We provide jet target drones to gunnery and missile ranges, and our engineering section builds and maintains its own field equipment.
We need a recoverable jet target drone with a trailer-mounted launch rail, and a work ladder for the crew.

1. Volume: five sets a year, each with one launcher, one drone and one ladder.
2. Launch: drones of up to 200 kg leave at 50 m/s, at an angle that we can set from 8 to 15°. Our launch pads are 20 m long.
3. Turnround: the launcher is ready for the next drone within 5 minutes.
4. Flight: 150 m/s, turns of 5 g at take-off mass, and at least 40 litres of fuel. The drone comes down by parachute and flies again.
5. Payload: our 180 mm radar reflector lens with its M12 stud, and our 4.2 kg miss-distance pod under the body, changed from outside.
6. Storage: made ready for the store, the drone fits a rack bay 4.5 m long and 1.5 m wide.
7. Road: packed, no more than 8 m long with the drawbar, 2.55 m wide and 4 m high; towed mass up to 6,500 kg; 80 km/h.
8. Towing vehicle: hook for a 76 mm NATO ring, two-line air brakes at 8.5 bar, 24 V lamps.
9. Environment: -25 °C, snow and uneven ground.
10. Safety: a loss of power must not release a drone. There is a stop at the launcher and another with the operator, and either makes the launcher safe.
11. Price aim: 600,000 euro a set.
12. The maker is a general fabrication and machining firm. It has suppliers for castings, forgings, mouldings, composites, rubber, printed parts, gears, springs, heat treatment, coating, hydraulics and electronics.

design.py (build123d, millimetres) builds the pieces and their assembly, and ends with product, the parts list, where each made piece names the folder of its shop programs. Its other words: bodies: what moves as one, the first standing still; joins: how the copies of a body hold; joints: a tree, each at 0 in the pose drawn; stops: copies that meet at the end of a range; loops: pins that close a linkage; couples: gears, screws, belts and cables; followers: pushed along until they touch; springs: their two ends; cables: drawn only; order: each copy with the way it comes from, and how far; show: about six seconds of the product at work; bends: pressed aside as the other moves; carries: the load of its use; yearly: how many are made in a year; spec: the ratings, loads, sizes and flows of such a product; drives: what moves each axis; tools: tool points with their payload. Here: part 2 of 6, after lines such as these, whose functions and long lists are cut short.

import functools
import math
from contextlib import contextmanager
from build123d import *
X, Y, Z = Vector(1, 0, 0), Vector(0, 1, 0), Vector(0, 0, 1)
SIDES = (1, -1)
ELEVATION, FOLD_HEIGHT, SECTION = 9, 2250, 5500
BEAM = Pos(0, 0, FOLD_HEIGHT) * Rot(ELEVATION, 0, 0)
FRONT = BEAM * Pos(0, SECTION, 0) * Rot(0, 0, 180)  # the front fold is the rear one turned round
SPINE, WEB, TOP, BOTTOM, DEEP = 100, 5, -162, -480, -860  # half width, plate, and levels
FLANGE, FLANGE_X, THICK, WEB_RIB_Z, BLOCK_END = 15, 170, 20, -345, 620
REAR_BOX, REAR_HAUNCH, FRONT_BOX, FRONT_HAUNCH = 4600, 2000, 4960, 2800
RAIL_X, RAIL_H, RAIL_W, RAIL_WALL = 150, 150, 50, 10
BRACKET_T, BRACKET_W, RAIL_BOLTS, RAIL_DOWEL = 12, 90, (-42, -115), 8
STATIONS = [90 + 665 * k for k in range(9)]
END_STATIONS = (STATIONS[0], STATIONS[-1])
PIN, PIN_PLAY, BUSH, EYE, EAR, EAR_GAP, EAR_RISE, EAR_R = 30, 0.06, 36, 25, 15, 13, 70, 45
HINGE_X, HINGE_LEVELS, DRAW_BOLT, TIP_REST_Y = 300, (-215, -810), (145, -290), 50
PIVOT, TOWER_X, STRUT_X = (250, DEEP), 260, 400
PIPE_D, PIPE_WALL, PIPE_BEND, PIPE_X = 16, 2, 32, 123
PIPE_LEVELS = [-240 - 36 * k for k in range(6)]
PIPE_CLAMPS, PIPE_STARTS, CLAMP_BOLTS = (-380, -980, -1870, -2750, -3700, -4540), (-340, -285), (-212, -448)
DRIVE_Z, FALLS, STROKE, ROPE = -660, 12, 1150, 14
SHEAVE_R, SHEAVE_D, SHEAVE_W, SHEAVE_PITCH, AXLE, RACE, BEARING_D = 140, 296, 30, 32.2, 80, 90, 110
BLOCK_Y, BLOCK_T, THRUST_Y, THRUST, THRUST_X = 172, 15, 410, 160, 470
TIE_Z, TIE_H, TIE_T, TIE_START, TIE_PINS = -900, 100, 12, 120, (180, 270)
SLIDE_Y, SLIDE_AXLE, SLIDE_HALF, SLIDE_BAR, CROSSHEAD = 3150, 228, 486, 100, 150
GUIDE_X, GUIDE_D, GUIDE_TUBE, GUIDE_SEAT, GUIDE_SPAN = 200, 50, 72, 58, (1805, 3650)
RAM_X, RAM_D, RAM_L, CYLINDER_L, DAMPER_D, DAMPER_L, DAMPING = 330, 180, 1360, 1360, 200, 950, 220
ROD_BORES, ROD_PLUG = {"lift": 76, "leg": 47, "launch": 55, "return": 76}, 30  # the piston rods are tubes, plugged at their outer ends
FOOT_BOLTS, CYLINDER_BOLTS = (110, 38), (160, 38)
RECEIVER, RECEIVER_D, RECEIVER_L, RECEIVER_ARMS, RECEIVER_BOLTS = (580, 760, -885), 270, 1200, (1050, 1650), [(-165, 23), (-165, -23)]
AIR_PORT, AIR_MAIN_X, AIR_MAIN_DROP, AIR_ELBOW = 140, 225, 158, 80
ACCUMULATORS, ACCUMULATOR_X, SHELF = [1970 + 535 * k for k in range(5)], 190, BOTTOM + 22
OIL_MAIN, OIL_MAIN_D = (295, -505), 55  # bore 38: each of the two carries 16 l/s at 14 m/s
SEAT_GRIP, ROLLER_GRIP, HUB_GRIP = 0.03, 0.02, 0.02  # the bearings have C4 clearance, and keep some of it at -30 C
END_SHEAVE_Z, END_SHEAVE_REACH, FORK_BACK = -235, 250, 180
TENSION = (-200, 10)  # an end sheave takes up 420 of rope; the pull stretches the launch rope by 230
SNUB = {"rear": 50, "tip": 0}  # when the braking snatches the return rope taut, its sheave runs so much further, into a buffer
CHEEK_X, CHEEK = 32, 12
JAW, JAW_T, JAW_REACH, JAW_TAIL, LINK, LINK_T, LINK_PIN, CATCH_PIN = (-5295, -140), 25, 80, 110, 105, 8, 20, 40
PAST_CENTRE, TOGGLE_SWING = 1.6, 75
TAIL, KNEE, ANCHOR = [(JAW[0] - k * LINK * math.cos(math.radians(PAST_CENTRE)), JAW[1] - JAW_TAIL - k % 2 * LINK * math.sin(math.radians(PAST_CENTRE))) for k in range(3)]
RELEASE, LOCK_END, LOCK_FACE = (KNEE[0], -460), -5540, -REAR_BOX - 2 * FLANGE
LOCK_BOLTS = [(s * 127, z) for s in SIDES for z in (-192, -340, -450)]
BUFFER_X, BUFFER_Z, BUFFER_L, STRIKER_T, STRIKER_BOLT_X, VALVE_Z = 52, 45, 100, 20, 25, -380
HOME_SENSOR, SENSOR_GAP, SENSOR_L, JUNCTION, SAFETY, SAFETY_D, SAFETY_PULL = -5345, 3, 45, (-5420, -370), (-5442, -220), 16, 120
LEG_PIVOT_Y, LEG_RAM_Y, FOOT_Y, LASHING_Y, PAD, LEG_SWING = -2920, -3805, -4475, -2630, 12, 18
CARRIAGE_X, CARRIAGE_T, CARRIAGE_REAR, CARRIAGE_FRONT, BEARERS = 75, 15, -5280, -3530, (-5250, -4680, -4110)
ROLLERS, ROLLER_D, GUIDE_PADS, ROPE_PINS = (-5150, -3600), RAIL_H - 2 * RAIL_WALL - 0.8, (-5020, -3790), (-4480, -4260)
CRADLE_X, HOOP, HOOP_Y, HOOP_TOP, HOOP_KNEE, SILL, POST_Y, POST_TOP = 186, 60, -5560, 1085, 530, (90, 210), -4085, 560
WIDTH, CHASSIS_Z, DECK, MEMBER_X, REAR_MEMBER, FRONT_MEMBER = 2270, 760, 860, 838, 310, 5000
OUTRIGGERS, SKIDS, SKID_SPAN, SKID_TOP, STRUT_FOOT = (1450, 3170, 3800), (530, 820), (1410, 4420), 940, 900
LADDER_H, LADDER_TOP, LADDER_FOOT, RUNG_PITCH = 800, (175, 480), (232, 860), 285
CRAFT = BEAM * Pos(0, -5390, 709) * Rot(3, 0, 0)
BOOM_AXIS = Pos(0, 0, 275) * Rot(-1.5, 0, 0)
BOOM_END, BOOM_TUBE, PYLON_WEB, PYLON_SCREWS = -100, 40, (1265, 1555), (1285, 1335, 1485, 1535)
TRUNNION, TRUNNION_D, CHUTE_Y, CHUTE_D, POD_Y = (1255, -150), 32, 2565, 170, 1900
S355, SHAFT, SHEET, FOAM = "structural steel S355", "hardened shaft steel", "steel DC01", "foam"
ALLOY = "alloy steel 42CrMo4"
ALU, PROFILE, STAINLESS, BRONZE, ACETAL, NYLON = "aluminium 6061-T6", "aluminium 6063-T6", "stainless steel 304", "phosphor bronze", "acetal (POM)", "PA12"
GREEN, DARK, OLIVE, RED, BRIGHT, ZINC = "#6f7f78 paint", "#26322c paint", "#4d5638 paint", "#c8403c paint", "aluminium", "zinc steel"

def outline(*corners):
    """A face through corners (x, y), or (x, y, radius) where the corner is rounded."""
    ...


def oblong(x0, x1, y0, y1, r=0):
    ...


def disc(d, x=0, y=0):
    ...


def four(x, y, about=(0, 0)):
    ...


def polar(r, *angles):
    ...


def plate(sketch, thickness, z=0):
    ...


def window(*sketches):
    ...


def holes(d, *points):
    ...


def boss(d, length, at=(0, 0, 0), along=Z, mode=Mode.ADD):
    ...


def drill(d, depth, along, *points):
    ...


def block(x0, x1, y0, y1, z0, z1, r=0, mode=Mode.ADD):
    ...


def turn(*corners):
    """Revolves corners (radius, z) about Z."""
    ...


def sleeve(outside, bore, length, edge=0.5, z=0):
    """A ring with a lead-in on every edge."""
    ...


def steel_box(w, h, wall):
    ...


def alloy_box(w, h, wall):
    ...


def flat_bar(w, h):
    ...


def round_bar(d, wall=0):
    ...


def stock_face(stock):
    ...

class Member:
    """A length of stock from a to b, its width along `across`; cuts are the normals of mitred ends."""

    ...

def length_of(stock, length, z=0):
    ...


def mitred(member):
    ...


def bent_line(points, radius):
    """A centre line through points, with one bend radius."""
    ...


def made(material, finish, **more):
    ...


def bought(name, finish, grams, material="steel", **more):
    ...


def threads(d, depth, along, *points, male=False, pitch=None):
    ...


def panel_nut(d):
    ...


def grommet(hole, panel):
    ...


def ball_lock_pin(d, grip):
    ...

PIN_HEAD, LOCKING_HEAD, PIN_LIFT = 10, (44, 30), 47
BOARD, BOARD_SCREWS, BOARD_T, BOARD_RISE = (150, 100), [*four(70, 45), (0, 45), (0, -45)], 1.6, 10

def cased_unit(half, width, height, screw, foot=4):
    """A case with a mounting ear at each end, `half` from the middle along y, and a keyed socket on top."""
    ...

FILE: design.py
@bought("spacer M3 x 10, male and female", "brass", 2, "brass", threads=threads(3, 5, -Z, (0, 0, 0), male=True) + threads(3, 7, -Z, (0, 0, BOARD_RISE)))
def make_board_spacer():
    with BuildPart() as p:
        with BuildSketch():
            RegularPolygon(2.75, 6, major_radius=False)
        extrude(amount=BOARD_RISE)
        boss(3, 5, along=-Z)
        drill(3, 7, -Z, (0, 0, BOARD_RISE))
    return p.part


# ---- Lift struts and leg ram: z runs from the barrel's eye toward the rod's
STRUT_ENDS = (Vector(0, STRUT_FOOT, DECK + THICK + EAR_RISE), (FRONT * Pos(0, *PIVOT)).position)
STRUT_L = (STRUT_ENDS[1] - STRUT_ENDS[0]).length
STRUT_UNIT = "hydraulic lift cylinder, bore 100, 200 bar, long body, with load-holding valve"


def eye(z, reach, width=EYE, bore=PIN, r=38):
    """A flat eye about x at height z, with its tongue reaching along z."""
    back = -math.copysign(r, reach)
    extrude(Plane.YZ * outline((-r, z + reach), (-r, z + back, r), (r, z + back, r), (r, z + reach)), width / 2, both=True)
    drill(bore, width, X, (-width / 2, 0, z))


def eyed_barrel(d, length, rod, side):
    with BuildPart() as p:
        turn((0, 110), (d / 2, 110, 12), (d / 2, length - 70), (d / 2 + 6, length - 70), (d / 2 + 6, length), (rod / 2 + 0.05, length), (rod / 2 + 0.05, length - 520), (0, length - 520))
        eye(0, 115)
        block(-25, 25, *sorted((side * (d / 2 - 10), side * (d / 2 + 28))), 190, 270)  # load-holding valve, with both ports
    return p.part


def hollow_rod(bore, start, end):
    drill(bore, end - start - ROD_PLUG, Z, (0, 0, start))


def eyed_rod(d, bore, start, end, neck):
    with BuildPart() as p:
        turn((0, start), (d / 2, start), (d / 2, end - neck, 10), (0, end - neck))
        hollow_rod(bore, start, end - neck)
        eye(end, -neck - 5)
    return p.part


@bought(STRUT_UNIT, GREEN, 62000)
def make_lift_barrel():
    return eyed_barrel(120, 2600, 90, -1)


@bought(STRUT_UNIT, GREEN, 36000)
def make_lift_rod():
    return eyed_rod(90, ROD_BORES["lift"], 2200, STRUT_L, 150)


# ---- Ladder, set up as a work platform
STILE, RUNG = alloy_box(25, 60, 2), alloy_box(28, 28, 2.5)
LADDER_KNEE, LADDER_TOE = Vector(LADDER_TOP[0], LADDER_TOP[1], LADDER_H - 30), Vector(*LADDER_FOOT, 22)
LADDER_RUN = (LADDER_TOE - LADDER_KNEE).normalized()
LADDER_SIDE = X - LADDER_RUN * LADDER_RUN.X
LADDER_LEG_L = round((LADDER_TOE - LADDER_KNEE).length) - 45


def rung_member(k):
    at = LADDER_KNEE + LADDER_RUN * (92 + RUNG_PITCH * k)
    x = at.X - STILE["w"] / 2 / LADDER_SIDE.normalized().X
    return Member(RUNG, (-x, at.Y, at.Z), (x, at.Y, at.Z), LADDER_RUN, (Vector(-LADDER_SIDE.X, LADDER_SIDE.Y, LADDER_SIDE.Z), LADDER_SIDE))


@made(PROFILE, BRIGHT)
def make_ladder_leg():
    with BuildPart() as p:
        length_of(STILE, LADDER_LEG_L, 45)
    return p.part


@made(PROFILE, BRIGHT)
def make_ladder_stile():
    with BuildPart() as p:
        length_of(STILE, 2 * LADDER_TOP[1] - 90)
    return p.part


@made(PROFILE, BRIGHT)
def make_platform_rung():
    with BuildPart() as p:
        length_of(RUNG, 2 * LADDER_TOP[0] - STILE["w"])
    return p.part


@made(PROFILE, BRIGHT)
def make_upper_rung():
    with BuildPart() as p:
        mitred(rung_member(0))
    return p.part


@made(PROFILE, BRIGHT)
def make_middle_rung():
    with BuildPart() as p:
        mitred(rung_member(1))
    return p.part


@made(PROFILE, BRIGHT)
def make_lower_rung():
    with BuildPart() as p:
        mitred(rung_member(2))
    return p.part


def leg_plane(hand):
    return Plane((0, 0, 0), x_dir=(LADDER_SIDE.X, hand * LADDER_SIDE.Y, hand * LADDER_SIDE.Z), z_dir=(hand * LADDER_RUN.X, LADDER_RUN.Y, LADDER_RUN.Z))


def ladder_knuckle(hand):
    with BuildPart() as p:
        boss(76, 32, (-16, 0, 0), X)
        block(-14, 14, -45, 0, -32, 32)
        extrude(leg_plane(hand) * oblong(-14, 14, -32, 32), 45, dir=leg_plane(hand).z_dir)
    return p.part


@bought("weld-on ladder knuckle, right", "#c9705a paint", 260, ALU)
def make_right_knuckle():
    return ladder_knuckle(1)


@bought("weld-on ladder knuckle, left", "#c9705a paint", 260, ALU)
def make_left_knuckle():
    return ladder_knuckle(-1)


@bought("ladder shoe 60 x 25", "#a9c25a plastic", 45, "TPE")
def make_ladder_shoe():
    with BuildPart() as p:
        block(-18, 18, -35, 35, -40, 6, 5)
        block(-12.2, 12.2, -29.6, 29.6, -40, 0, mode=Mode.SUBTRACT)
    return p.part


# ======== Beam sections ========

RAIL = {"type": "channel", "w": RAIL_H, "h": RAIL_W, "wall": RAIL_WALL}  # cold-drawn guide channel: 130 +0.4/0 inside, straight within 0.3 a metre
BRACKET = {"type": "angle", "w": 100, "h": 150, "wall": BRACKET_T}
TIP_REST, CLAMP_STRIP = steel_box(70, 70, 4), flat_bar(PIPE_X - PIPE_D / 2 - SPINE, 25)
INSIDE, TIP_REST_X, POT_STOCK = SPINE - WEB, 200, round_bar(70, 3)
TIP_SHEAVE, LOCK_SHEAVE = -FRONT_BOX - THICK - END_SHEAVE_REACH, LOCK_FACE - END_SHEAVE_REACH
PICKUP, WIRE_PORT = (50, -3050), (-560, -530)  # the exit speed pickup, and where its lead leaves the haunch


@made(S355, GREEN)
def make_rail():
    with BuildPart() as p:
        length_of(RAIL, SECTION - 2, 1)
        drill(10, RAIL_WALL, Y, *[(z + RAIL_H / 2, 0, y) for y in STATIONS for z in RAIL_BOLTS])
        drill(RAIL_DOWEL, RAIL_WALL, Y, *[(0, 0, y) for y in END_STATIONS])
    return p.part


@made(S355, GREEN)
def make_rail_bracket():
    with BuildPart() as p:
        length_of(BRACKET, BRACKET_W, -BRACKET_W / 2)
        drill(11, BRACKET_T, X, *[(0, z - TOP, 0) for z in RAIL_BOLTS])
    return p.part


@made(S355, GREEN)
def make_end_bracket():
    """Its dowel is fitted with the sections pinned together, so that the rails meet within 0.3 at each fold."""
    with BuildPart() as p:
        add(make_rail_bracket())
        drill(RAIL_DOWEL, BRACKET_T, X, (0, -RAIL_H / 2 - TOP, 0))
    return p.part


@bought("ISO2338 8x20", "stainless steel", 8)
def make_rail_dowel():
    with BuildPart() as p:
        boss(RAIL_DOWEL, 20)
    return p.part


@made(S355, GREEN)
def make_middle_web():
    with BuildPart() as p:
        plate(oblong(FLANGE, SECTION - FLANGE, BOTTOM, TOP), WEB)
    return p.part


@made(S355, GREEN)
def make_rear_web():
    with BuildPart() as p:
        plate(outline((-FLANGE, TOP), (-REAR_BOX, TOP), (-REAR_BOX, BOTTOM), (-REAR_HAUNCH, BOTTOM), (-FLANGE, DEEP)), WEB)
    return p.part


@made(S355, GREEN)
def make_front_web():
    with BuildPart() as p:
        plate(outline((-FLANGE, TOP), (-SECTION, TOP), (-SECTION, BOTTOM), (-FRONT_HAUNCH, BOTTOM), (-FLANGE, DEEP)), WEB)
        holes(64, (TIP_SHEAVE, END_SHEAVE_Z))  # for the sheave's pin
        holes(16, WIRE_PORT)
    return p.part


WEB_RIB = flat_bar(6, 8)
RIB_NOTCH = oblong(SPINE - 20, SPINE + 12, WEB_RIB_Z - 10, WEB_RIB_Z + 10, 8)


@made(S355, GREEN)
def make_middle_web_rib():
    with BuildPart() as p:
        length_of(WEB_RIB, SECTION - 2 * BLOCK_END - 40, BLOCK_END + 20)
    return p.part


@made(S355, GREEN)
def make_front_web_rib():
    with BuildPart() as p:
        length_of(WEB_RIB, SECTION - 80, 40 - SECTION)
    return p.part


@bought("cable grommet 16 x 10 for a wall of 5", "black rubber", 2, "rubber EPDM")
def make_web_grommet():
    return grommet(16, WEB)


def chord_plate(length):
    with BuildPart() as p:
        plate(oblong(-INSIDE, INSIDE, 0, length), WEB)
    return p.part


def haunch_length(run):
    return round(math.hypot(run - FLANGE, BOTTOM - DEEP)) - 3


@made(S355, GREEN)
def make_middle_top():
    return chord_plate(SECTION - 2 * FLANGE)


@made(S355, GREEN)
def make_rear_top():
    with BuildPart() as p:
        add(chord_plate(REAR_BOX - FLANGE))
        holes(5, *[(-PICKUP[0], REAR_BOX + PICKUP[1] + s * 45) for s in SIDES])  # for the drone switch
    return p.part


@made(S355, GREEN)
def make_front_top():
    with BuildPart() as p:
        add(chord_plate(FRONT_BOX - FLANGE))
        holes(5, *[(PICKUP[0], FRONT_BOX + PICKUP[1] + s * 45) for s in SIDES])
        holes(16, (PICKUP[0], FRONT_BOX + PICKUP[1] + 110))
    return p.part


@made(S355, GREEN)
def make_rear_bottom():
    return chord_plate(REAR_BOX - REAR_HAUNCH)


@made(S355, GREEN)
def make_front_bottom():
    return chord_plate(FRONT_BOX - FRONT_HAUNCH)


@made(S355, GREEN)
def make_rear_haunch():
    return chord_plate(haunch_length(REAR_HAUNCH))


@made(S355, GREEN)
def make_front_haunch():
    return chord_plate(haunch_length(FRONT_HAUNCH))


@made(S355, GREEN)
def make_middle_bottom():
    length = SECTION - 2 * FLANGE
    with BuildPart() as p:
        plate(oblong(-INSIDE, INSIDE, 0, length), WEB)
        window(oblong(35, 82, -50, 1500, 20), oblong(-82, -35, length - 1600, length + 50, 20))  # the ropes come down here
    return p.part


PIN_STOP = HINGE_LEVELS[1] + EAR_GAP + EAR + LOCKING_HEAD[1] + PIN_LIFT
STOP_BOLTS = [(145, PIN_STOP + z) for z in (20, 60)]


@made(S355, DARK)
def make_fold_flange():
    with BuildPart() as p:
        plate(oblong(-FLANGE_X, FLANGE_X, DEEP, TOP, 10), FLANGE)
        window(oblong(-85, 85, DRIVE_Z + SHEAVE_R - 20, TOP - 60, 20), oblong(-85, 85, DEEP + 40, DRIVE_Z - 45, 20))  # between them, the plate keeps the ropes in the fixed sheaves
        holes(10, *[(-x, z) for x, z in STOP_BOLTS])
        holes(16, (-DRAW_BOLT[0], DRAW_BOLT[1]))  # the outer section's flange is turned over, so that its plain hole meets this thread
        holes(17.5, DRAW_BOLT)
    return p.part


def hinge_plate(root, thickness, bore):
    with BuildPart() as p:
        plate(outline((root, FLANGE), (200, FLANGE, 20), (HINGE_X - EAR_R, -EAR_R, 40), (HINGE_X + EAR_R, -EAR_R, 44), (HINGE_X + EAR_R, EAR_R, 44), (root + 15, 250), (root, 250)), thickness)
        holes(bore, (HINGE_X, 0))
        holes(70, (180, 95))
    return p.part


@made(S355, DARK)
def make_hinge_ear():
    return hinge_plate(SPINE + BLOCK_T, EAR, PIN)


@made(S355, DARK)
def make_hinge_lug():
    return hinge_plate(SPINE, EYE, BUSH)


@made(S355, DARK)
def make_pin_stop():
    """Keeps the lower locking pin in its ear when it is drawn."""
    with BuildPart() as p:
        plate(outline((125, PIN_STOP), (HINGE_X + 20, PIN_STOP), (HINGE_X + 20, PIN_STOP + 25, 10), (FLANGE_X, PIN_STOP + 80, 10), (125, PIN_STOP + 80)), 8)
        holes(11, *STOP_BOLTS)
    return p.part


def lock_flange():
    """Notched on both sides, where pipes pass."""
    plate(oblong(-RAIL_X, RAIL_X, BOTTOM, TOP, 8), FLANGE)
    for s in SIDES:
        window(oblong(s * 150 - 40, s * 150 + 40, PIPE_LEVELS[1] - 18, PIPE_LEVELS[0] + 18, 8))


def tensioner_holes():
    holes(POT_STOCK["d"] + 0.4, (0, END_SHEAVE_Z))
    holes(50, (0, END_SHEAVE_Z - SHEAVE_R))


@made(S355, DARK)
def make_spine_flange():
    with BuildPart() as p:
        lock_flange()
        window(oblong(-60, 60, BOTTOM + 50, TOP - 28, 20))
        holes(12, *LOCK_BOLTS)
    return p.part


@made(S355, GREEN)
def make_tip_plate():
    with BuildPart() as p:
        plate(oblong(-INSIDE, INSIDE, BOTTOM, TOP), THICK)
        tensioner_holes()
    return p.part


def tension_slot(y, snub):
    """Under the launch's pull the sheave's pin lies in its end; the spring only takes up slack rope."""
    r = PIN / 2 + 0.25
    window(oblong(y + TENSION[0] - PIN / 2, y + TENSION[1] + snub + PIN / 2, END_SHEAVE_Z - r, END_SHEAVE_Z + r, r))


@made(S355, GREEN)
def make_tip_cheek():
    with BuildPart() as p:
        face = -FRONT_BOX - THICK
        plate(outline((face, TOP - 12), (-SECTION, TOP - 12), (-SECTION, -286), (face, -310)), CHEEK)
        tension_slot(TIP_SHEAVE, SNUB["tip"])
    return p.part


TIP_BUFFERS = [(s * (CARRIAGE_X + CARRIAGE_T / 2), -RAIL_H / 2) for s in SIDES]


@made(S355, GREEN)
def make_tip_stop():
    """Closes the rails. Its buffers stand 630 past the stroke's end; the stretch of the braking rope takes 500 of that at most."""
    with BuildPart() as p:
        plate(outline((-SPINE, BOTTOM + 30), (SPINE, BOTTOM + 30), (SPINE, TOP - 40), (135, -RAIL_H, 20), (135, -20, 20), (-135, -20, 20), (-135, -RAIL_H, 20), (-SPINE, TOP - 40)), THICK)
        window(oblong(-CHEEK_X - 2, CHEEK_X + 2, END_SHEAVE_Z - 180, END_SHEAVE_Z + 152, 2))  # the end sheave runs out through it
        holes(12, *TIP_BUFFERS)
    return p.part


@made(S355, GREEN)
def make_lashing_eye():
    """Carries the folded rear section on its road horn."""
    with BuildPart() as p:
        plate(outline((-100, 15), (-100, -175, 70), (100, -175, 70), (100, 15)), CHEEK)
        window(oblong(-45, 45, -130, -25, 40))
    return p.part


@made(S355, DARK)
def make_tip_rest():
    with BuildPart() as p:
        length_of(TIP_REST, 2 * TIP_REST_X, -TIP_REST_X)
        drill(SAFETY_D + 0.5, TIP_REST["w"], X, (-TIP_REST["w"] / 2, 0, TIP_REST_X - 40))
    return p.part


# Where the folded sections meet their horns, and where the pins that keep them there lie (x, z)
REAR_SEAT, FRONT_SEAT = 2 * HINGE_X - SPINE - CHEEK, 2 * HINGE_X - TIP_REST_X
REAR_ROAD_PIN, FRONT_ROAD_PIN = (REAR_SEAT + CHEEK + 17, BOTTOM - 55), (FRONT_SEAT + 40, BOTTOM - TIP_REST["h"] / 2)


def road_horn(back, seat, top, low, pin_at):
    """Its nose lifts the folded section's weight off the hinge, and its shoulder ends the swing."""
    nose = [(seat + 90, low + 8, 8), (seat + 90, top - 14, 8), (seat + 35, top)]
    plate(outline(*back, (seat, low), *nose, (seat, top), (seat, top + 25)), FLANGE)
    holes(SAFETY_D + 0.1, pin_at)


@made(S355, DARK)
def make_rear_road_horn():
    with BuildPart() as p:
        road_horn([(SPINE + 20, TOP - 10), (SPINE, TOP - 10), (SPINE, BOTTOM), (250, BOTTOM - 95, 30)], REAR_SEAT, BOTTOM - 25.5, BOTTOM - 95, REAR_ROAD_PIN)
        window(outline((145, -255, 15), (145, -435, 15), (360, -435, 15)), RIB_NOTCH)
        holes(OIL_MAIN_D + 15, OIL_MAIN)
    return p.part


@made(S355, DARK)
def make_front_road_horn():
    root, top = SPINE + BLOCK_T, BOTTOM - TIP_REST["wall"] - 0.5
    with BuildPart() as p:
        road_horn([(root, top + 55), (root, top - 95)], FRONT_SEAT, top, top - 56, FRONT_ROAD_PIN)
    return p.part


@bought("ball-lock pin 16 x 90, with lanyard", "stainless steel", 210)
def make_safety_pin():
    return ball_lock_pin(SAFETY_D, 90)


SENSOR_X = (CHEEK_X + CHEEK + 12, CARRIAGE_X + CARRIAGE_T / 2)  # under the knee pin's end, and under the carriage plate's tail


@made(S355, DARK)
def make_sensor_tab():
    with BuildPart() as p:
        plate(outline((CHEEK_X + CHEEK, -14), (SENSOR_X[1] + 14, -14, 10), (SENSOR_X[1] + 14, 14, 10), (CHEEK_X + CHEEK, 14)), 10)
        holes(12, *[(x, 0) for x in SENSOR_X])  # M12 x 1, IEC 60947-5-2
    return p.part


@bought("inductive proximity switch M12 x 1, 24 V, 4 mm on all metals, with plug", "stainless steel", 30, threads=threads(12, SENSOR_L, -Z, (0, 0, 0), male=True, pitch=1))
def make_proximity_switch():
    with BuildPart() as p:
        boss(12, SENSOR_L, along=-Z)
    return p.part


@bought("ISO4035 M12x1", ZINC, 8)
def make_sensor_nut():
    return panel_nut(12)


@bought("exit speed pickup, two inductive heads, 24 V", "black plastic", 150, "PA6")
def make_speed_pickup():
    return cased_unit(45, 40, 16, 5)


@bought("laser distance switch 24 V, window 0.4 to 0.9 m", "black plastic", 120, "PA6")
def make_drone_switch():
    """Looks up at the drone's belly, ahead of the carriage; snow on its lens reads as no drone."""
    return cased_unit(45, 40, 16, 5)


@bought("inclinometer 24 V, 4 to 20 mA", "black plastic", 200, "PA6")
def make_inclinometer():
    return cased_unit(45, 60, 30, 6)


# ---- Pipes: the upper two feed the lock, the next two carry its leads, the lowest two feed the leg
OIL_PIPES, VALVE_X, VALVE_PORT, TUBE_STOP, NUT_L, UNION_L = (0, 1, 4, 5), 30, 25, 18, 22, 30
HOSE_ENDS = {0: [0], 1: [0], 4: [0, -1], 5: [0, -1]}
PIPE_ENDS = [
    [(PIPE_X, -5220, 0), (PIPE_X, -5400, -105), (PIPE_X, LOCK_END - VALVE_PORT, -105), (VALVE_X + TUBE_STOP, LOCK_END - VALVE_PORT, -105)],
    [(PIPE_X, -5110, 0), (PIPE_X, -5340, -139), (PIPE_X, LOCK_END - VALVE_PORT, -139), (VALVE_X + TUBE_STOP, LOCK_END - VALVE_PORT, -139)],
    [(PIPE_X, -4320, 0), (PIPE_X, -4470, -130)],
    [(PIPE_X, -4250, 0), (PIPE_X, -4450, -115)],
    [(PIPE_X, -4020, 0), (PIPE_X, -4220, -95)],
    [(PIPE_X, -3900, 0), (PIPE_X, -4040, -65)],
]


def pipe_points(k):
    return [(PIPE_X, PIPE_STARTS[k % 2], 0), *PIPE_ENDS[k]]  # staggered, so that a spanner reaches each union


def pipe_end(k, end):
    """A plane on the pipe's first (0) or last (-1) end, which looks out of it."""
    points = [Vector(p) + Z * PIPE_LEVELS[k] for p in pipe_points(k)]
    return Plane(points[end], z_dir=points[end] - points[-2 if end else 1])


def pipe(k):
    with BuildPart() as p:
        sweep(Plane(pipe_points(k)[0], z_dir=-Y) * stock_face(round_bar(PIPE_D, PIPE_WALL)), bent_line(pipe_points(k), PIPE_BEND))
    return p.part


@made(STAINLESS, "stainless steel")
def make_lock_feed_pipe():
    return pipe(0)


@made(STAINLESS, "stainless steel")
def make_lock_return_pipe():
    return pipe(1)


@made(STAINLESS, "stainless steel")
def make_valve_conduit():
    return pipe(2)


@made(STAINLESS, "stainless steel")
def make_sensor_conduit():
    return pipe(3)


@made(STAINLESS, "stainless steel")
def make_leg_feed_pipe():
    return pipe(4)


@made(STAINLESS, "stainless steel")
def make_leg_return_pipe():
    return pipe(5)


def cutting_ring_fitting(body):
    """ISO 8434-1, 16S. The tube ends at z = 0; below it lies the nut with the cutting ring."""
    for z, height, flats in ((-NUT_L, NUT_L, 30), (body - 10, 10, 27)):
        plate(outline(*polar(flats / math.sqrt(3), *range(0, 360, 60))), height, z)
    boss(24, body)
    drill(PIPE_D, NUT_L, -Z, (0, 0, 0))


@bought("cutting-ring union ISO 8434-1 16S, tube to hose, 400 bar", ZINC, 190)
def make_pipe_union():
    with BuildPart() as p:
        cutting_ring_fitting(UNION_L)
        holes(PIPE_D - 2 * PIPE_WALL, (0, 0))
    return p.part


@bought("cutting-ring stud coupling ISO 8434-1 16S, M22 x 1.5 with soft seal, 400 bar", ZINC, 160, threads=threads(22, 14, Z, (0, 0, TUBE_STOP), male=True, pitch=1.5))
def make_stud_coupling():
    with BuildPart() as p:
        cutting_ring_fitting(TUBE_STOP)
        boss(22, 14, (0, 0, TUBE_STOP))
        holes(PIPE_D - 2 * PIPE_WALL, (0, 0))
    return p.part


@made(S355, DARK)
def make_clamp_strip():
    with BuildPart() as p:
        length_of(CLAMP_STRIP, CLAMP_BOLTS[0] - CLAMP_BOLTS[1] + 30, CLAMP_BOLTS[1] - 15)
        drill(8, CLAMP_STRIP["w"], X, *[(-CLAMP_STRIP["w"] / 2, 0, z) for z in CLAMP_BOLTS])
    return p.part


@bought("multi-line pipe clamp, clip for six pipes of 16", "black plastic", 90, "PP")
def make_pipe_clamp():
    """It stands 1 off the strip, so that its bolts squeeze the pipes."""
    with BuildPart() as p:
        plate(outline((1, CLAMP_BOLTS[1] - 15), (27, CLAMP_BOLTS[1] - 15, 4), (27, CLAMP_BOLTS[0] + 15, 4), (1, CLAMP_BOLTS[0] + 15)), 20)
        window(*[oblong(-20, PIPE_D, z - PIPE_D / 2, z + PIPE_D / 2, PIPE_D / 2) for z in PIPE_LEVELS])
        drill(9, 27, X, *[(0, z, 10) for z in CLAMP_BOLTS])
    return p.part


# ======== Launch drive: slide

THRUST_STOCK, CROSSHEAD_STOCK, SLIDE_STOCK, ACCUMULATOR_STOCK = steel_box(THRUST, THRUST, 16), steel_box(CROSSHEAD, CROSSHEAD, 16), flat_bar(SLIDE_BAR, 150), flat_bar(50, 15)
THRUST_FACE = THRUST_Y + THRUST / 2
CROSSHEAD_X, GUIDE_L, GUIDE_BACK, GUIDE_BUSH_L, GUIDE_SHIM = 400, 220, 90, 50, 3
INCLINOMETER, KEEPER_R, KEEPER_STOCK = (480, -330), SHEAVE_D / 2 + 3, flat_bar(40, 8)
DEAD_END, ANCHOR_STOCK, ADJUSTER, TIE_BAR = (-50, 415, DEEP + 10), flat_bar(80, 60), (-185, 235, 305), flat_bar(TIE_T, TIE_H)  # the adjuster's tail, neck and pin


@made(S355, DARK)
def make_block_plate():
    near, high, low = THRUST_Y - THRUST / 2, DRIVE_Z + THRUST / 2 + 0.2, DRIVE_Z - THRUST / 2 - 0.2
    with BuildPart() as p:
        plate(outline((FLANGE, TOP - 12), (BLOCK_END, TOP - 12, 30), (BLOCK_END, BOTTOM, 30), (THRUST_FACE, high), (near, high), (near, low), (THRUST_FACE, low), (THRUST_FACE, DEEP - 40, 40),
                      (330, TIE_Z - TIE_H / 2, 40), (TIE_START, TIE_Z - TIE_H / 2, 30), (70, DEEP + 10, 30), (FLANGE, DEEP + 10)), BLOCK_T)
        window(oblong(90, 400, BOTTOM + 30, TOP - 110, 40))
        holes(AXLE + 0.4, (BLOCK_Y, DRIVE_Z))
        holes(PIN, *[(y, TIE_Z) for y in TIE_PINS])
        holes(6, *[(INCLINOMETER[0] + s * 45, INCLINOMETER[1]) for s in SIDES])
    return p.part


@made(S355, DARK)
def make_beam_tie():
    """The drive's 551 kN lies between the spine and the two ties: these take 305 kN, and leave the spine at 70 MPa."""
    with BuildPart() as p:
        length_of(TIE_BAR, SECTION - 2 * TIE_START, TIE_START)
        drill(PIN, TIE_T, X, *[(-TIE_T / 2, 0, at) for y in TIE_PINS for at in (y, SECTION - y)])
    return p.part


@made(S355, DARK)
def make_rope_anchor():
    with BuildPart() as p:
        length_of(ANCHOR_STOCK, 2 * SPINE, -SPINE)
        drill(25, ANCHOR_STOCK["w"], X, (-ANCHOR_STOCK["w"] / 2, 0, DEAD_END[0]))
    return p.part


@bought("rigging screw jaw end M24 x 420, 250 kN, with its pin and clip", ZINC, 2600, threads=threads(24, ADJUSTER[1] - ADJUSTER[0], Z, (0, 0, ADJUSTER[0]), male=True))
def make_rope_adjuster():
    """Takes up the splices' tolerance and the rope's creep."""
    tail, neck, eye_z = ADJUSTER
    with BuildPart() as p:
        boss(24, neck - tail, (0, 0, tail))
        extrude(Plane.YZ * oblong(-25, 25, neck, eye_z + 35, 12), 27, both=True)
        block(-13, 13, -25, 25, neck + 25, eye_z + 35, mode=Mode.SUBTRACT)
        boss(25, 66, (-33, 0, eye_z), X)
    return p.part


@made(S355, DARK)
def make_thrust_beam():
    with BuildPart() as p:
        length_of(THRUST_STOCK, 2 * THRUST_X, -THRUST_X)
        spots = four(*CYLINDER_BOLTS) + [spot for s in SIDES for spot in four(*FOOT_BOLTS, (s * RAM_X, 0))]
        drill(12, THRUST_STOCK["wall"], -X, *[(THRUST / 2, z, x) for x, z in spots])
    return p.part


@made(S355, DARK)
def make_drop_ear():
    near, under = THRUST_Y - THRUST / 2, DRIVE_Z - THRUST / 2
    with BuildPart() as p:
        plate(outline((near, DRIVE_Z + 40), (near - 30, DRIVE_Z + 40), (PIVOT[0] - 62, DEEP - 42, 40), (PIVOT[0] + 35, DEEP - 42, 40), (THRUST_FACE - 25, under - 20), (THRUST_FACE - 25, under), (near, under)), EAR)
        holes(PIN, PIVOT)
    return p.part


GRAB_BAR = Member(round_bar(14), (-STRUT_X - EAR_GAP - EAR, PIVOT[0] + 35, -755), (-590, PIVOT[0] + 35, -810), Y, (X, None))


@made(S355, DARK)
def make_grab_bar():
    with BuildPart() as p:
        mitred(GRAB_BAR)
    return p.part


@made(S355, DARK)
def make_hanger():
    r = RAM_D / 2 + 0.2
    with BuildPart() as p:
        plate(outline((SPINE, -300), (140, -300, 20), (260, -540, 40), (410, -540, 25), (410, -780, 25), (160, -780, 20), (160, -520, 20), (SPINE, BOTTOM)), FLANGE)
        window(oblong(RAM_X - r, 600, DRIVE_Z - r, DRIVE_Z + r, r), RIB_NOTCH)
        holes(17.5, (GUIDE_X, DRIVE_Z))
    return p.part


@made(S355, DARK)
def make_receiver_arm():
    with BuildPart() as p:
        plate(outline((SPINE, -300), (150, -300, 20), (232, -520, 40), (232, -780, 40), (440, -840, 10), (440, -930, 10), (160, -930, 40), (160, -520, 20), (SPINE, BOTTOM)), FLANGE)
        window(RIB_NOTCH)
        holes(13.5, *[(RECEIVER[0] + x, RECEIVER[2] + z) for x, z in RECEIVER_BOLTS])
    return p.part


def air_elbow(x, y, z):
    """A branch from a vessel's wall out to (x, y), and on along z to the air main."""
    out = Vector(x, y).normalized()
    boss(80, math.hypot(x, y) - 65, out * 110 + Z * z, out)
    boss(70, AIR_ELBOW, (x, y, z))

@bought("air receiver 55 l, 200 bar, with two lugs, outlet elbow and relief valve", GREEN, 78000,
        threads=threads(12, 15, Z, *[(x, z, y - RECEIVER[1]) for x, z in RECEIVER_BOLTS for y in RECEIVER_ARMS]))
def make_air_receiver():
    r = RECEIVER_D / 2
    with BuildPart() as p:
        turn((0, -25), (25, -25), (25, 0), (r, 25, 70), (r, RECEIVER_L - 25, 70), (25, RECEIVER_L), (25, RECEIVER_L + 25), (0, RECEIVER_L + 25))
        for y in RECEIVER_ARMS:
            plate(oblong(-185, -110, -45, 45, 8), 15, y - RECEIVER[1])
        holes(12, *RECEIVER_BOLTS)
        air_elbow(AIR_MAIN_X - RECEIVER[0], 0, RECEIVER_L - AIR_PORT)
    return p.part


@made(S355, DARK)
def make_accumulator_shelf():
    with BuildPart() as p:
        length_of(ACCUMULATOR_STOCK, ACCUMULATOR_X - SPINE + 30)
        drill(31, 15, Y, (0, -7.5, ACCUMULATOR_X - SPINE))
    return p.part


@bought("bladder accumulator 1 l, 330 bar, for the damper's oil", DARK, 4200, threads=threads(30, 33, -Z, (0, 0, 0), male=True, pitch=1.5))
def make_brake_accumulator():
    with BuildPart() as p:
        turn((0, 0), (10, 0), (10, -33), (15, -33), (15, 0), (24, 0), (24, 8), (50, 14, 22), (50, 215, 36), (12, 215), (12, 228), (0, 228))
    return p.part


@bought("accumulator tee block, run DN 38, branch M30 x 1.5, 350 bar", DARK, 2300, threads=threads(30, 20, -Z, (0, 0, 0), pitch=1.5))
def make_accumulator_tee():
    x, z = OIL_MAIN[0] - ACCUMULATOR_X, OIL_MAIN[1] - SHELF + 15
    with BuildPart() as p:
        block(-22, x, -22, 22, z - 16, 0, 5)
        boss(62, 60, (x, -30, z), Y)
        drill(38, 60, Y, (x, -30, z))
        drill(30, 20, -Z, (0, 0, 0))
        drill(24, 10 - z, -Z, (0, 0, 0))
        drill(18, x, X, (0, 0, z))
    return p.part


def foot_flange(bolts):
    plate(oblong(-bolts[0] - 18, bolts[0] + 18, -65, 65, 12), 20)
    holes(13.5, *four(*bolts))


CYLINDER_UNIT = "pneumatic launch cylinder, bore 220, stroke 1150, 160 bar"
RAM_UNIT = "hydraulic return cylinder, bore 140, stroke 1160, 200 bar, with end switch"
DAMPER_UNIT = "progressive hydraulic buffer 250 kJ, stroke 220, self-returning"
ROD_END = SECTION - THRUST_FACE - SLIDE_Y - SLIDE_HALF
RAM_END = SLIDE_Y - CROSSHEAD / 2 - THRUST_FACE
DAMPER_END = SLIDE_Y - SLIDE_HALF - STROKE + DAMPING - THRUST_FACE


@bought(CYLINDER_UNIT, GREEN, 125000)
def make_launch_barrel():
    with BuildPart() as p:
        turn((0, 0), (120, 0), (120, CYLINDER_L, 10), (45.05, CYLINDER_L), (45.05, 60), (0, 60))
        for s in SIDES:
            boss(80, 35, (s * 110, 0, AIR_PORT), X * s)  # ports for the bottles
        air_elbow(-AIR_MAIN_X, AIR_MAIN_DROP, AIR_PORT)
        foot_flange(CYLINDER_BOLTS)
    return p.part


@bought(CYLINDER_UNIT, "chrome", 42000, threads=threads(24, 36, Z, (0, 0, ROD_END), male=True))
def make_launch_rod():
    with BuildPart() as p:
        turn((0, 60), (45, 60), (45, ROD_END), (12, ROD_END), (12, ROD_END + 36), (0, ROD_END + 36))
        hollow_rod(ROD_BORES["launch"], 60, ROD_END)
    return p.part


@bought(RAM_UNIT, "#9aa8ae paint", 88000)
def make_return_barrel():
    r = RAM_D / 2
    with BuildPart() as p:
        turn((0, 0), (r, 0), (r, RAM_L - 40), (r + 12, RAM_L - 40), (r + 12, RAM_L), (50.05, RAM_L), (50.05, 70), (0, 70))
        foot_flange(FOOT_BOLTS)
    return p.part


@bought(RAM_UNIT, "chrome", 36000)
def make_return_rod():
    with BuildPart() as p:
        turn((0, RAM_L - 100), (50, RAM_L - 100), (50, RAM_END, 5), (0, RAM_END))
        hollow_rod(ROD_BORES["return"], RAM_L - 100, RAM_END)
    return p.part


@bought(DAMPER_UNIT, DARK, 95000)
def make_damper():
    with BuildPart() as p:
        turn((0, 0), (DAMPER_D / 2, 0), (DAMPER_D / 2, DAMPER_L, 6), (50.05, DAMPER_L), (50.05, 600), (0, 600))
        foot_flange(CYLINDER_BOLTS)
    return p.part


@bought(DAMPER_UNIT, "chrome", 25000)
def make_damper_rod():
    with BuildPart() as p:
        turn((0, 600 + DAMPING), (50, 600 + DAMPING), (50, DAMPER_END - 30), (70, DAMPER_END - 30), (70, DAMPER_END, 5), (0, DAMPER_END))
    return p.part


@bought("air bottle 18 l, 200 bar, flange mounted", "#9aa8ae paint", 32000)
def make_air_bottle():
    r, seat = RAM_D / 2, SECTION - THRUST_FACE - GUIDE_SPAN[1]
    with BuildPart() as p:
        turn((0, 0), (70, 0), (70, seat - 60), (r, seat - 60), (r, seat + 30), (70, seat + 30), (70, seat + 110, 55), (0, seat + 110))
        foot_flange(FOOT_BOLTS)
    return p.part


@made(SHAFT, "chrome")
def make_guide_bar():
    length = GUIDE_SPAN[1] - GUIDE_SPAN[0] - GUIDE_SHIM
    with BuildPart() as p:
        length_of(round_bar(GUIDE_D), length)
        drill(16, 34, Z, (0, 0, 0))
        drill(16, 34, -Z, (0, 0, length))
    return p.part


@made(STAINLESS, "stainless steel")
def make_guide_shim():
    """Chosen on assembly, to suit the welded hangers."""
    with BuildPart() as p:
        plate(disc(GUIDE_D), GUIDE_SHIM)
        holes(17, (0, 0))
    return p.part


@made(S355, DARK)
def make_crosshead():
    with BuildPart() as p:
        length_of(CROSSHEAD_STOCK, 2 * CROSSHEAD_X, -CROSSHEAD_X)
        drill(GUIDE_TUBE, CROSSHEAD, X, *[(-CROSSHEAD / 2, 0, s * GUIDE_X) for s in SIDES])
    return p.part


@made(S355, DARK)
def make_slide_plate():
    half = CROSSHEAD / 2 + 0.2
    with BuildPart() as p:
        quarter = [(SLIDE_HALF + 12, 88), (SLIDE_AXLE + 30, KEEPER_R), (SLIDE_AXLE - 30, KEEPER_R), (110, 115)]
        plate(outline(*[(s * y, s * z, 20) for s in SIDES for y, z in quarter + [(-y, z) for y, z in quarter[::-1]]]), BLOCK_T)
        for s in SIDES:
            drill(8, 22, Y * -s, *[(y, s * KEEPER_R, BLOCK_T / 2) for y in (SLIDE_AXLE, -SLIDE_AXLE)])
        window(oblong(-half, half, -half, half, CROSSHEAD_STOCK["r"]))
        holes(AXLE + 0.4, (SLIDE_AXLE, 0), (-SLIDE_AXLE, 0))
    return p.part


@made(S355, ZINC)
def make_rope_keeper():
    """Lies 3 over the sheaves' rims, so that no fall can leave its groove."""
    with BuildPart() as p:
        length_of(KEEPER_STOCK, 2 * (SPINE + BLOCK_T) + 10, -SPINE - BLOCK_T - 5)
        drill(9, 8, Y, *[(0, -4, s * (SPINE + BLOCK_T / 2)) for s in SIDES])
    return p.part


@made(S355, DARK)
def make_slide_bar():
    with BuildPart() as p:
        length_of(SLIDE_STOCK, 2 * SPINE, -SPINE)
        drill(24, 50, -X, (SLIDE_BAR / 2, 0, 0))
    return p.part


@made(S355, DARK)
def make_guide_tube():
    with BuildPart() as p:
        sleeve(GUIDE_TUBE - 0.1, GUIDE_SEAT, GUIDE_L, 1)
    return p.part


@made(BRONZE, "bronze")
def make_guide_bush():
    with BuildPart() as p:
        sleeve(GUIDE_SEAT + 0.09, GUIDE_D + 0.3, GUIDE_BUSH_L)
    return p.part


SHEAVE_HOLE, THRUST_DISC = 40, 140


@made(ALU, BRIGHT)
def make_sheave():
    r, w, seat, groove = SHEAVE_D / 2, SHEAVE_W / 2, (BEARING_D - SEAT_GRIP) / 2, ROPE / 2 + 1
    floor = SHEAVE_R - ROPE / 2
    with BuildPart() as p:
        turn((seat + 1, -w), (r - 1, -w), (r, 1 - w), (r, -groove), (floor, -groove, groove), (floor, groove, groove), (r, groove), (r, w - 1), (r - 1, w), (seat + 1, w), (seat, w - 1), (seat, 1 - w))
        holes(SHEAVE_HOLE, *polar(97, *range(0, 360, 45)))
    return p.part


BEARING_UNIT = "caged needle roller bearing NA4916 C4, 80 x 110 x 30, 5,000 rpm, greased through its inner ring"


@bought(BEARING_UNIT, "steel", 310)
def make_inner_ring():
    with BuildPart() as p:
        length_of(round_bar(RACE, (RACE - AXLE) / 2), SHEAVE_W, -SHEAVE_W / 2)
        boss(AXLE + 2, 4, (0, 0, -2), mode=Mode.SUBTRACT)  # grease groove
        drill(3, RACE, Y, (0, 0, 0))
    return p.part


@bought(BEARING_UNIT, "steel", 570)
def make_outer_ring():
    with BuildPart() as p:
        length_of(round_bar(BEARING_D, (BEARING_D - RACE - 0.06) / 2), SHEAVE_W, -SHEAVE_W / 2)
    return p.part


DISCS = {"Wide thrust disc": 20, "End thrust disc": 4, "Thin thrust disc": 2}  # a stack has 2 of end float between its welded plates


def thrust_disc(thickness):
    """It covers a bearing, keeps its grease in, and holds sheave and rings in line."""
    with BuildPart() as p:
        plate(disc(THRUST_DISC), thickness)
        holes(AXLE + 0.3, (0, 0))
    return p.part


@made(ACETAL, "black plastic")
def make_wide_thrust_disc():
    with BuildPart() as p:
        sleeve(THRUST_DISC, AXLE + 0.3, DISCS["Wide thrust disc"])
    return p.part


@made(ACETAL, "black plastic")
def make_end_thrust_disc():
    return thrust_disc(DISCS["End thrust disc"])


@made(ACETAL, "black plastic")
def make_thin_thrust_disc():
    return thrust_disc(DISCS["Thin thrust disc"])


# ---- Sprung end sheaves
FORK_X, FORK_BLOCK, STEM_STOCK, STEM_L, FORK_KEEPER, POT_L = 19.5, flat_bar(25, 64), round_bar(40, 4), 610, round_bar(12), 320
# 4.3 N/mm: 350 N at the outer end of the travel; 1,470 N and 690 MPa with the buffer squeezed
SPRING = {"wire": 7, "outer": 60, "active_coils": 38, "free_length": 670, "fitted_length": END_SHEAVE_REACH + POT_L - FORK_BACK}
SNUBBER_D, SNUBBER_L, SNUBBER_STUD = 100, 168, 12
SNUBBER_SEAT = LOCK_SHEAVE + FORK_BACK + STEM_L + TENSION[1] + SNUBBER_L


@made(S355, DARK)
def make_fork_plate():
    with BuildPart() as p:
        plate(outline((-60, 60, 58), (-60, -40, 40), (-14, -KEEPER_R - 20, 12), (14, -KEEPER_R - 20, 12), (60, -36, 20), (FORK_BACK, -36), (FORK_BACK, 36), (40, 60, 100)), CHEEK)
        holes(PIN - 0.12, (0, 0))
    return p.part


@made(S355, DARK)
def make_fork_block():
    with BuildPart() as p:
        length_of(FORK_BLOCK, 2 * FORK_X, -FORK_X)
    return p.part


@made(S355, DARK)
def make_fork_stem():
    with BuildPart() as p:
        length_of(STEM_STOCK, STEM_L)
    return p.part


@made(S355, DARK)
def make_fork_keeper():
    with BuildPart() as p:
        length_of(FORK_KEEPER, 2 * FORK_X, -FORK_X)
    return p.part


@made(S355, DARK)
def make_spring_pot():
    with BuildPart() as p:
        length_of(POT_STOCK, POT_L)
    return p.part


@made(S355, DARK)
def make_pot_cap():
    with BuildPart() as p:
        plate(disc(POT_STOCK["d"] + 6), 8)
        holes(STEM_STOCK["d"] + 1, (0, 0))
    return p.part


@made(S355, ZINC)
def make_sheave_hub():
    with BuildPart() as p:
        sleeve(AXLE + HUB_GRIP, PIN, 2 * FORK_X - 0.2, z=0.1 - FORK_X)
        drill(3, AXLE, Y, (0, 0, 0))  # grease way
    return p.part


@made("spring steel", "blackened steel")
def make_tension_spring():
    with BuildPart() as p:
        length_of(round_bar(SPRING["outer"], SPRING["wire"]), SPRING["fitted_length"])
    return p.part


@bought("polyurethane buffer 100 x 160 with steel cap and M12 stud, 1,600 J and 82 kN at 50 mm", "#c8a23c plastic", 2100, "TPU", threads=threads(SNUBBER_STUD, 16, -Z, (0, 0, 0), male=True))
def make_sheave_buffer():
    """The rear fork's stem strikes its cap."""
    r = SNUBBER_D / 2
    with BuildPart() as p:
        turn((0, -16), (SNUBBER_STUD / 2, -16), (SNUBBER_STUD / 2, 0), (r, 0), (r, SNUBBER_L, 3), (0, SNUBBER_L))
    return p.part


@made(S355, GREEN)
def make_buffer_bulkhead():
    """Welded across the rear spine, above the return rope."""
    with BuildPart() as p:
        plate(oblong(-INSIDE, INSIDE, END_SHEAVE_Z - SNUBBER_D / 2 - 10, TOP - WEB, 3), THICK)
        holes(SNUBBER_STUD, (0, END_SHEAVE_Z))
    return p.part


# ======== Launch lock

BUFFER_BACK = CARRIAGE_REAR - STRIKER_T - BUFFER_L - CHEEK
JUNCTION_SCREWS = [(JUNCTION[0] + s * 75, JUNCTION[1]) for s in SIDES]
LINK_X = (JAW_T / 2 + 0.5, JAW_T / 2 + LINK_T + 1.5)
JAW_BUSH, JAW_BUSH_L, HOOK_R = 42, 2 * CHEEK_X - 0.6, 15  # the pin leaves over the hook's radius at 2,800 MPa; 54 HRC bears 3,200


@made(S355, DARK)
def make_lock_flange():
    with BuildPart() as p:
        lock_flange()
        tensioner_holes()
        holes(13.5, *LOCK_BOLTS)
    return p.part


@made(S355, DARK)
def make_lock_cheek():
    with BuildPart() as p:
        plate(outline((LOCK_FACE, TOP - 10), (JAW[0] + 90, TOP - 10, 20), (JAW[0] + 45, -98, 20), (BUFFER_BACK, -98, 15), (BUFFER_BACK, 85), (LOCK_END + 70, 70, 50),
                      (LOCK_END, -90, 60), (LOCK_END, -495, 40), (-5250, -495, 60), (LOCK_FACE, BOTTOM + 10)), CHEEK)
        with BuildSketch():  # the knee's slot: its lower end stops the toggle just past centre, where the pull keeps it
            SlotArc(Edge.make_three_point_arc(*[(ANCHOR[0] + y, ANCHOR[1] + z) for y, z in polar(LINK, -PAST_CENTRE, TOGGLE_SWING / 2, TOGGLE_SWING - PAST_CENTRE)]), LINK_PIN + 0.4)
        extrude(amount=CHEEK, mode=Mode.SUBTRACT)
        tension_slot(LOCK_SHEAVE, SNUB["rear"])
        holes(PIN, JAW)
        holes(LINK_PIN, ANCHOR, RELEASE)
        holes(SAFETY_D + 0.1, SAFETY)  # with the safety pin in, the toggle can't come back over centre
        holes(6, *JUNCTION_SCREWS)
        drill(6, 16, X, (LOCK_END, VALVE_Z, CHEEK / 2))
    return p.part


@made(S355, DARK)
def make_rail_gusset():
    root = CHEEK_X + CHEEK
    with BuildPart() as p:
        plate(outline((root, TOP), (RAIL_X, TOP), (RAIL_X, TOP - 25), (root + 20, -280), (root, -280)), CHEEK)
    return p.part


@made(S355, DARK)
def make_buffer_plate():
    with BuildPart() as p:
        with BuildSketch() as lobes:
            with Locations((BUFFER_X, 0), (-BUFFER_X, 0)):
                Circle(56)
            fillet(lobes.vertices().filter_by_position(Axis.X, -1, 1), 6)
        extrude(amount=CHEEK)
        holes(12, (BUFFER_X, 0), (-BUFFER_X, 0))
    return p.part


@bought("rubber buffer 100 x 100 with M12 stud", "black rubber", 950, "rubber NR", threads=threads(12, 12, -Z, (0, 0, 0), male=True))
def make_buffer():
    with BuildPart() as p:
        turn((0, -12), (6, -12), (6, 0), (50, 0), (48, BUFFER_L, 12), (0, BUFFER_L))
    return p.part


def jaw_face(grinding_stock=0):
    face, seat = CATCH_PIN / 2 - grinding_stock, JAW_REACH - CATCH_PIN / 2 - 4
    return outline((face, JAW_REACH + HOOK_R + 5, HOOK_R), (50, JAW_REACH + HOOK_R + 5, 12), (62, 50, 30), (45, -25, 30), (20, -135, 18), (-20, -135, 18), (-42, -25, 30), (-42, 34, 20), (-17, seat, 20), (face, seat, 9))


@made(ALLOY, "blackened steel")
def make_lock_jaw():
    with BuildPart() as p:
        plate(jaw_face(), JAW_T)
        holes(JAW_BUSH, (0, 0))
        holes(LINK_PIN + 0.1, (0, -JAW_TAIL))
    return p.part


@made(BRONZE, "bronze")
def make_jaw_bush():
    with BuildPart() as p:
        sleeve(JAW_BUSH + 0.08, PIN + 0.1, JAW_BUSH_L)
    return p.part


def toggle_link(first, second):
    with BuildPart() as p:
        plate(oblong(-23, LINK + 23, -23, 23, 23), LINK_T)
        holes(first, (0, 0))
        holes(second, (LINK, 0))
    return p.part


@made(ALLOY, "blackened steel")
def make_toggle_link():
    """It swings on the pin at its origin and is pressed on the other."""
    return toggle_link(LINK_PIN + 0.1, LINK_PIN)


def plain_pin(length):
    r, z = LINK_PIN / 2 + 0.02, length / 2
    with BuildPart() as p:
        turn((0, -z), (r - 0.5, -z), (r, 1.5 - z), (r, z - 1.5), (r - 0.5, z), (0, z))
    return p.part


@made(ALLOY, "blackened steel")
def make_tail_pin():
    return plain_pin(2 * (LINK_X[0] + LINK_T))


@made(ALLOY, "blackened steel")
def make_knee_pin():
    return plain_pin(2 * SENSOR_X[0] + 12)


RELEASE_UNIT, RELEASE_L = "hydraulic release cylinder, bore 32, stroke 115, 200 bar", KNEE[1] - RELEASE[1]


@bought(RELEASE_UNIT, DARK, 2400)
def make_release_barrel():
    with BuildPart() as p:
        turn((0, 18), (22, 18), (22, 178), (10.05, 178), (10.05, 26), (0, 26))
        eye(0, 22, 2 * CHEEK_X - 1, LINK_PIN, 20)
    return p.part


@bought(RELEASE_UNIT, "chrome", 600)
def make_release_rod():
    with BuildPart() as p:
        boss(19.9, RELEASE_L - 44, (0, 0, 26))
        eye(RELEASE_L, -24, JAW_T, LINK_PIN + 0.1, 19)
    return p.part


@bought("sealed junction box 24 V with six glands", DARK, 700, "aluminium")
def make_junction_box():
    return cased_unit(75, 84, 90, 6)


VALVE_PORTS = [(VALVE_X, PIPE_LEVELS[k] + PIPE_ENDS[k][-1][2] - VALVE_Z, VALVE_PORT) for k in (0, 1)]


@bought("solenoid release valve 24 V 30 W, shut without power, ports M22 x 1.5", "#2f7d6c paint", 2800, threads=threads(22, 17, -X, *VALVE_PORTS, pitch=1.5))
def make_release_valve():
    with BuildPart() as p:
        block(-50, 50, -55, 55, 0, 6, 10)
        block(-VALVE_X, VALVE_X, -55, 55, 0, 45, 4)
        boss(40, 55, (0, -55, 22), -Y)
        holes(6.6, *[(s * (CHEEK_X + CHEEK / 2), 0) for s in SIDES])
        drill(22, 17, -X, *VALVE_PORTS)
    return p.part


# ======== Rear leg; z runs from its pivot to the foot's pin ========

LEG_STOCK, TONGUE, LEG_LEVEL = steel_box(80, 70, 5), 85, BOTTOM - PAD - EAR_RISE
LEG = Member(LEG_STOCK, (BEAM * Pos(0, LEG_PIVOT_Y, LEG_LEVEL)).position, (0, FOOT_Y, PAD + EAR_RISE - (BUSH - PIN) / 2))
LEG_EYE = LEG.place * Pos(0, LEG_STOCK["h"] / 2 + EAR_RISE, LEG.length - TONGUE - 80)
LEG_RAM = Member(None, (BEAM * Pos(0, LEG_RAM_Y, LEG_LEVEL)).position, LEG_EYE.position)
LEG_UNIT = "hydraulic leg cylinder, bore 100, 200 bar, with load-holding valve"


@made(S355, DARK)
def make_leg_pad():
    with BuildPart() as p:
        plate(oblong(-SPINE - 12, SPINE + 12, -110, 110, 12), PAD)
    return p.part


@made(S355, DARK)
def make_leg():
    with BuildPart() as p:
        length_of(LEG_STOCK, LEG.length - 2 * TONGUE, TONGUE)
    return p.part


@made(S355, DARK)
def make_leg_cap():
    with BuildPart() as p:
        plate(oblong(-46, 46, -41, 41, 10), 10)
        holes(10, (27, 0))  # vent
    return p.part


@made(S355, DARK)
def make_leg_tongue():
    with BuildPart() as p:
        plate(outline((-34, -34, 33), (TONGUE - 10, -34), (TONGUE - 10, 34), (-34, 34, 33)), EYE)
        holes(BUSH, (0, 0))
    return p.part


@made(S355, DARK)
def make_foot_plate():
    with BuildPart() as p:
        plate(oblong(-150, 150, -240, 240, 40), PAD)
        holes(26, *four(105, 195))  # for the stakes that hold the recoil on slippery ground
    return p.part


@bought(LEG_UNIT, DARK, 15000)
def make_leg_barrel():
    return eyed_barrel(115, 780, 63, 1)


@bought(LEG_UNIT, DARK, 9000)
def make_leg_rod():
    return eyed_rod(63, ROD_BORES["leg"], 450, LEG_RAM.length, 85)


# ======== Carriage and cradle; welded in T4 and aged to T6 afterwards, so that the walls bear 18 g ========

BEARER, SILL_STOCK, HOOP_STOCK, POST_STOCK, TIE_STOCK = alloy_box(60, 60, 8), alloy_box(HOOP, SILL[1] - SILL[0], 4), alloy_box(HOOP, HOOP, 10), alloy_box(50, 70, 8), alloy_box(40, 40, 3)
BEARER_Z, ROLLER_Z, ROPE_Z = 10, RAIL_WALL - RAIL_H + ROLLER_D / 2, END_SHEAVE_Z + SHEAVE_R
CATCH, CRADLE_PAD, BEARER_SLEEVE = (JAW[0], JAW[1] + JAW_REACH), flat_bar(50, 20), round_bar(25, 6)
FLAG = (HOME_SENSOR - 3, -110)  # the corner of the plate's tail, which covers the home switch only in the last 4 of the return
YOKE_GAP, ROPE_PIN_D, STRIKER = 13, 25, flat_bar(STRIKER_T, SILL[0] - BEARER_Z)
SILL_SPAN = (CARRIAGE_REAR - 10, POST_Y + 45)
HOOP_FOOT, HOOP_BEND = Vector(0, CARRIAGE_REAR + 35, SILL[1]), Vector(0, HOOP_Y, HOOP_KNEE)
KNEE_CUT = (HOOP_BEND - HOOP_FOOT).normalized() + Z
HOOP_LEG = Member(HOOP_STOCK, HOOP_FOOT, HOOP_BEND, X, (Z, KNEE_CUT))
HOOP_SIDES = {s: Member(HOOP_STOCK, HOOP_BEND, (0, HOOP_Y, HOOP_TOP - HOOP / 2), X, (KNEE_CUT, Z - X * s)) for s in SIDES}
HOOP_BAR = Member(HOOP_STOCK, *[(s * CRADLE_X, HOOP_Y, HOOP_TOP - HOOP / 2) for s in SIDES], Z, (Z - X, Z + X))
CRADLE_TIE = Member(TIE_STOCK, (0, HOOP_Y + HOOP / 2, HOOP_KNEE + 45), (0, POST_Y - 35, POST_TOP - 35), X, (Y, Y))
TRUNNION_AT = (BEAM.inverse() * CRAFT * Pos(0, *TRUNNION)).position
PUSH_L, PUSH_D, PUSH_COLLAR = 26, 20, 4
FORK_T, FORK_TOP, SHEAR_PIN, SHIM = 12, 38, round_bar(3), 2
FORK_SEAT, FORK_FOOT, FORK_FOOT_T, FORK_BOLTS = POST_TOP - PAD + THICK, oblong(-40, 40, -75, 60, 8), 10, four(26, 52, (0, -7))
PUSH_AT = (BEAM.inverse() * CRAFT * BOOM_AXIS * Pos(0, BOOM_END - PUSH_L, 0)).position
LEG_NORMAL = X.cross(HOOP_FOOT - HOOP_BEND).normalized()
CRADLE_BRACE = Member(TIE_STOCK, HOOP_FOOT + LEG_NORMAL * (HOOP / 2) + (HOOP_BEND - HOOP_FOOT).normalized() * 10, (0, POST_Y - 35, POST_TOP - 85), X, (LEG_NORMAL, Y))


@made(ALU, DARK)
def make_carriage_plate():
    with BuildPart() as p:
        plate(outline((FLAG[0], -20, 15), FLAG, (FLAG[0] + 40, FLAG[1]), (-5200, -145, 20), (CARRIAGE_FRONT, -145, 30), (CARRIAGE_FRONT, BEARER_Z), (CARRIAGE_REAR, BEARER_Z), (CARRIAGE_REAR, -20)), CARRIAGE_T)
        holes(CATCH_PIN, CATCH)
        holes(PIN, *[(y, ROLLER_Z) for y in ROLLERS])
        holes(8, *[(y, -RAIL_H / 2 + z) for y in GUIDE_PADS for _, z in PAD_SCREWS])
    return p.part


@made(ALU, DARK)
def make_bearer():
    with BuildPart() as p:
        length_of(BEARER, 2 * CRADLE_X + HOOP, -CRADLE_X - HOOP / 2)
        drill(BEARER_SLEEVE["d"] + 0.2, 60, Y, *[(0, -30, s * CRADLE_X) for s in SIDES])
    return p.part


@made(ALU, DARK)
def make_bearer_sleeve():
    """Keeps the cradle's bolt from crushing the bearer."""
    with BuildPart() as p:
        length_of(BEARER_SLEEVE, BEARER["h"])
    return p.part


@made(ALU, DARK)
def make_striker():
    """Meets the lock's buffers, and takes the two long bolts that hold the cradle's rear down."""
    with BuildPart() as p:
        length_of(STRIKER, 200, -100)
        drill(10, 26, -Y, *[(0, STRIKER["h"] / 2, s * STRIKER_BOLT_X) for s in SIDES])
    return p.part


@made(ALU, BRIGHT)
def make_transom_tab():
    with BuildPart() as p:
        plate(oblong(-42, 42, -14, 55, 6), PAD)
        holes(11, *[(s * STRIKER_BOLT_X, 0) for s in SIDES])
    return p.part


@made(ALU, DARK)
def make_carriage_tie():
    with BuildPart() as p:
        length_of(BEARER, 2 * CARRIAGE_X, -CARRIAGE_X)
    return p.part


@made(ALU, DARK)
def make_rope_yoke():
    """The ropes' eyes lie between two of these, on pins that are drawn upward between the rails."""
    with BuildPart() as p:
        plate(oblong(-CARRIAGE_X, CARRIAGE_X, ROPE_PINS[0] - 55, ROPE_PINS[1] + 55, 3), PAD)
        holes(ROPE_PIN_D, *[(0, y) for y in ROPE_PINS])
        holes(80, (0, sum(ROPE_PINS) / 2))
    return p.part


@bought("ball-lock pin 25 x 50, with lanyard", "stainless steel", 380)
def make_rope_pin():
    return ball_lock_pin(ROPE_PIN_D, 2 * (YOKE_GAP + PAD))


ROLLER_UNIT, ROLLER_RACE, ROLLER_SEAT, ROLLER_W, ROLLER_GAP, ROLLER_LIP = "double-row angular contact ball bearing 3206-2RS C4, 30 x 62 x 23.8", 43, 62, 23.8, 13, 3


@bought(ROLLER_UNIT, "steel", 110)
def make_roller_inner_ring():
    with BuildPart() as p:
        sleeve(ROLLER_RACE, PIN, ROLLER_W)
    return p.part


@bought(ROLLER_UNIT, "steel", 180)
def make_roller_outer_ring():
    with BuildPart() as p:
        sleeve(ROLLER_SEAT, ROLLER_RACE + 0.06, ROLLER_W)
    return p.part
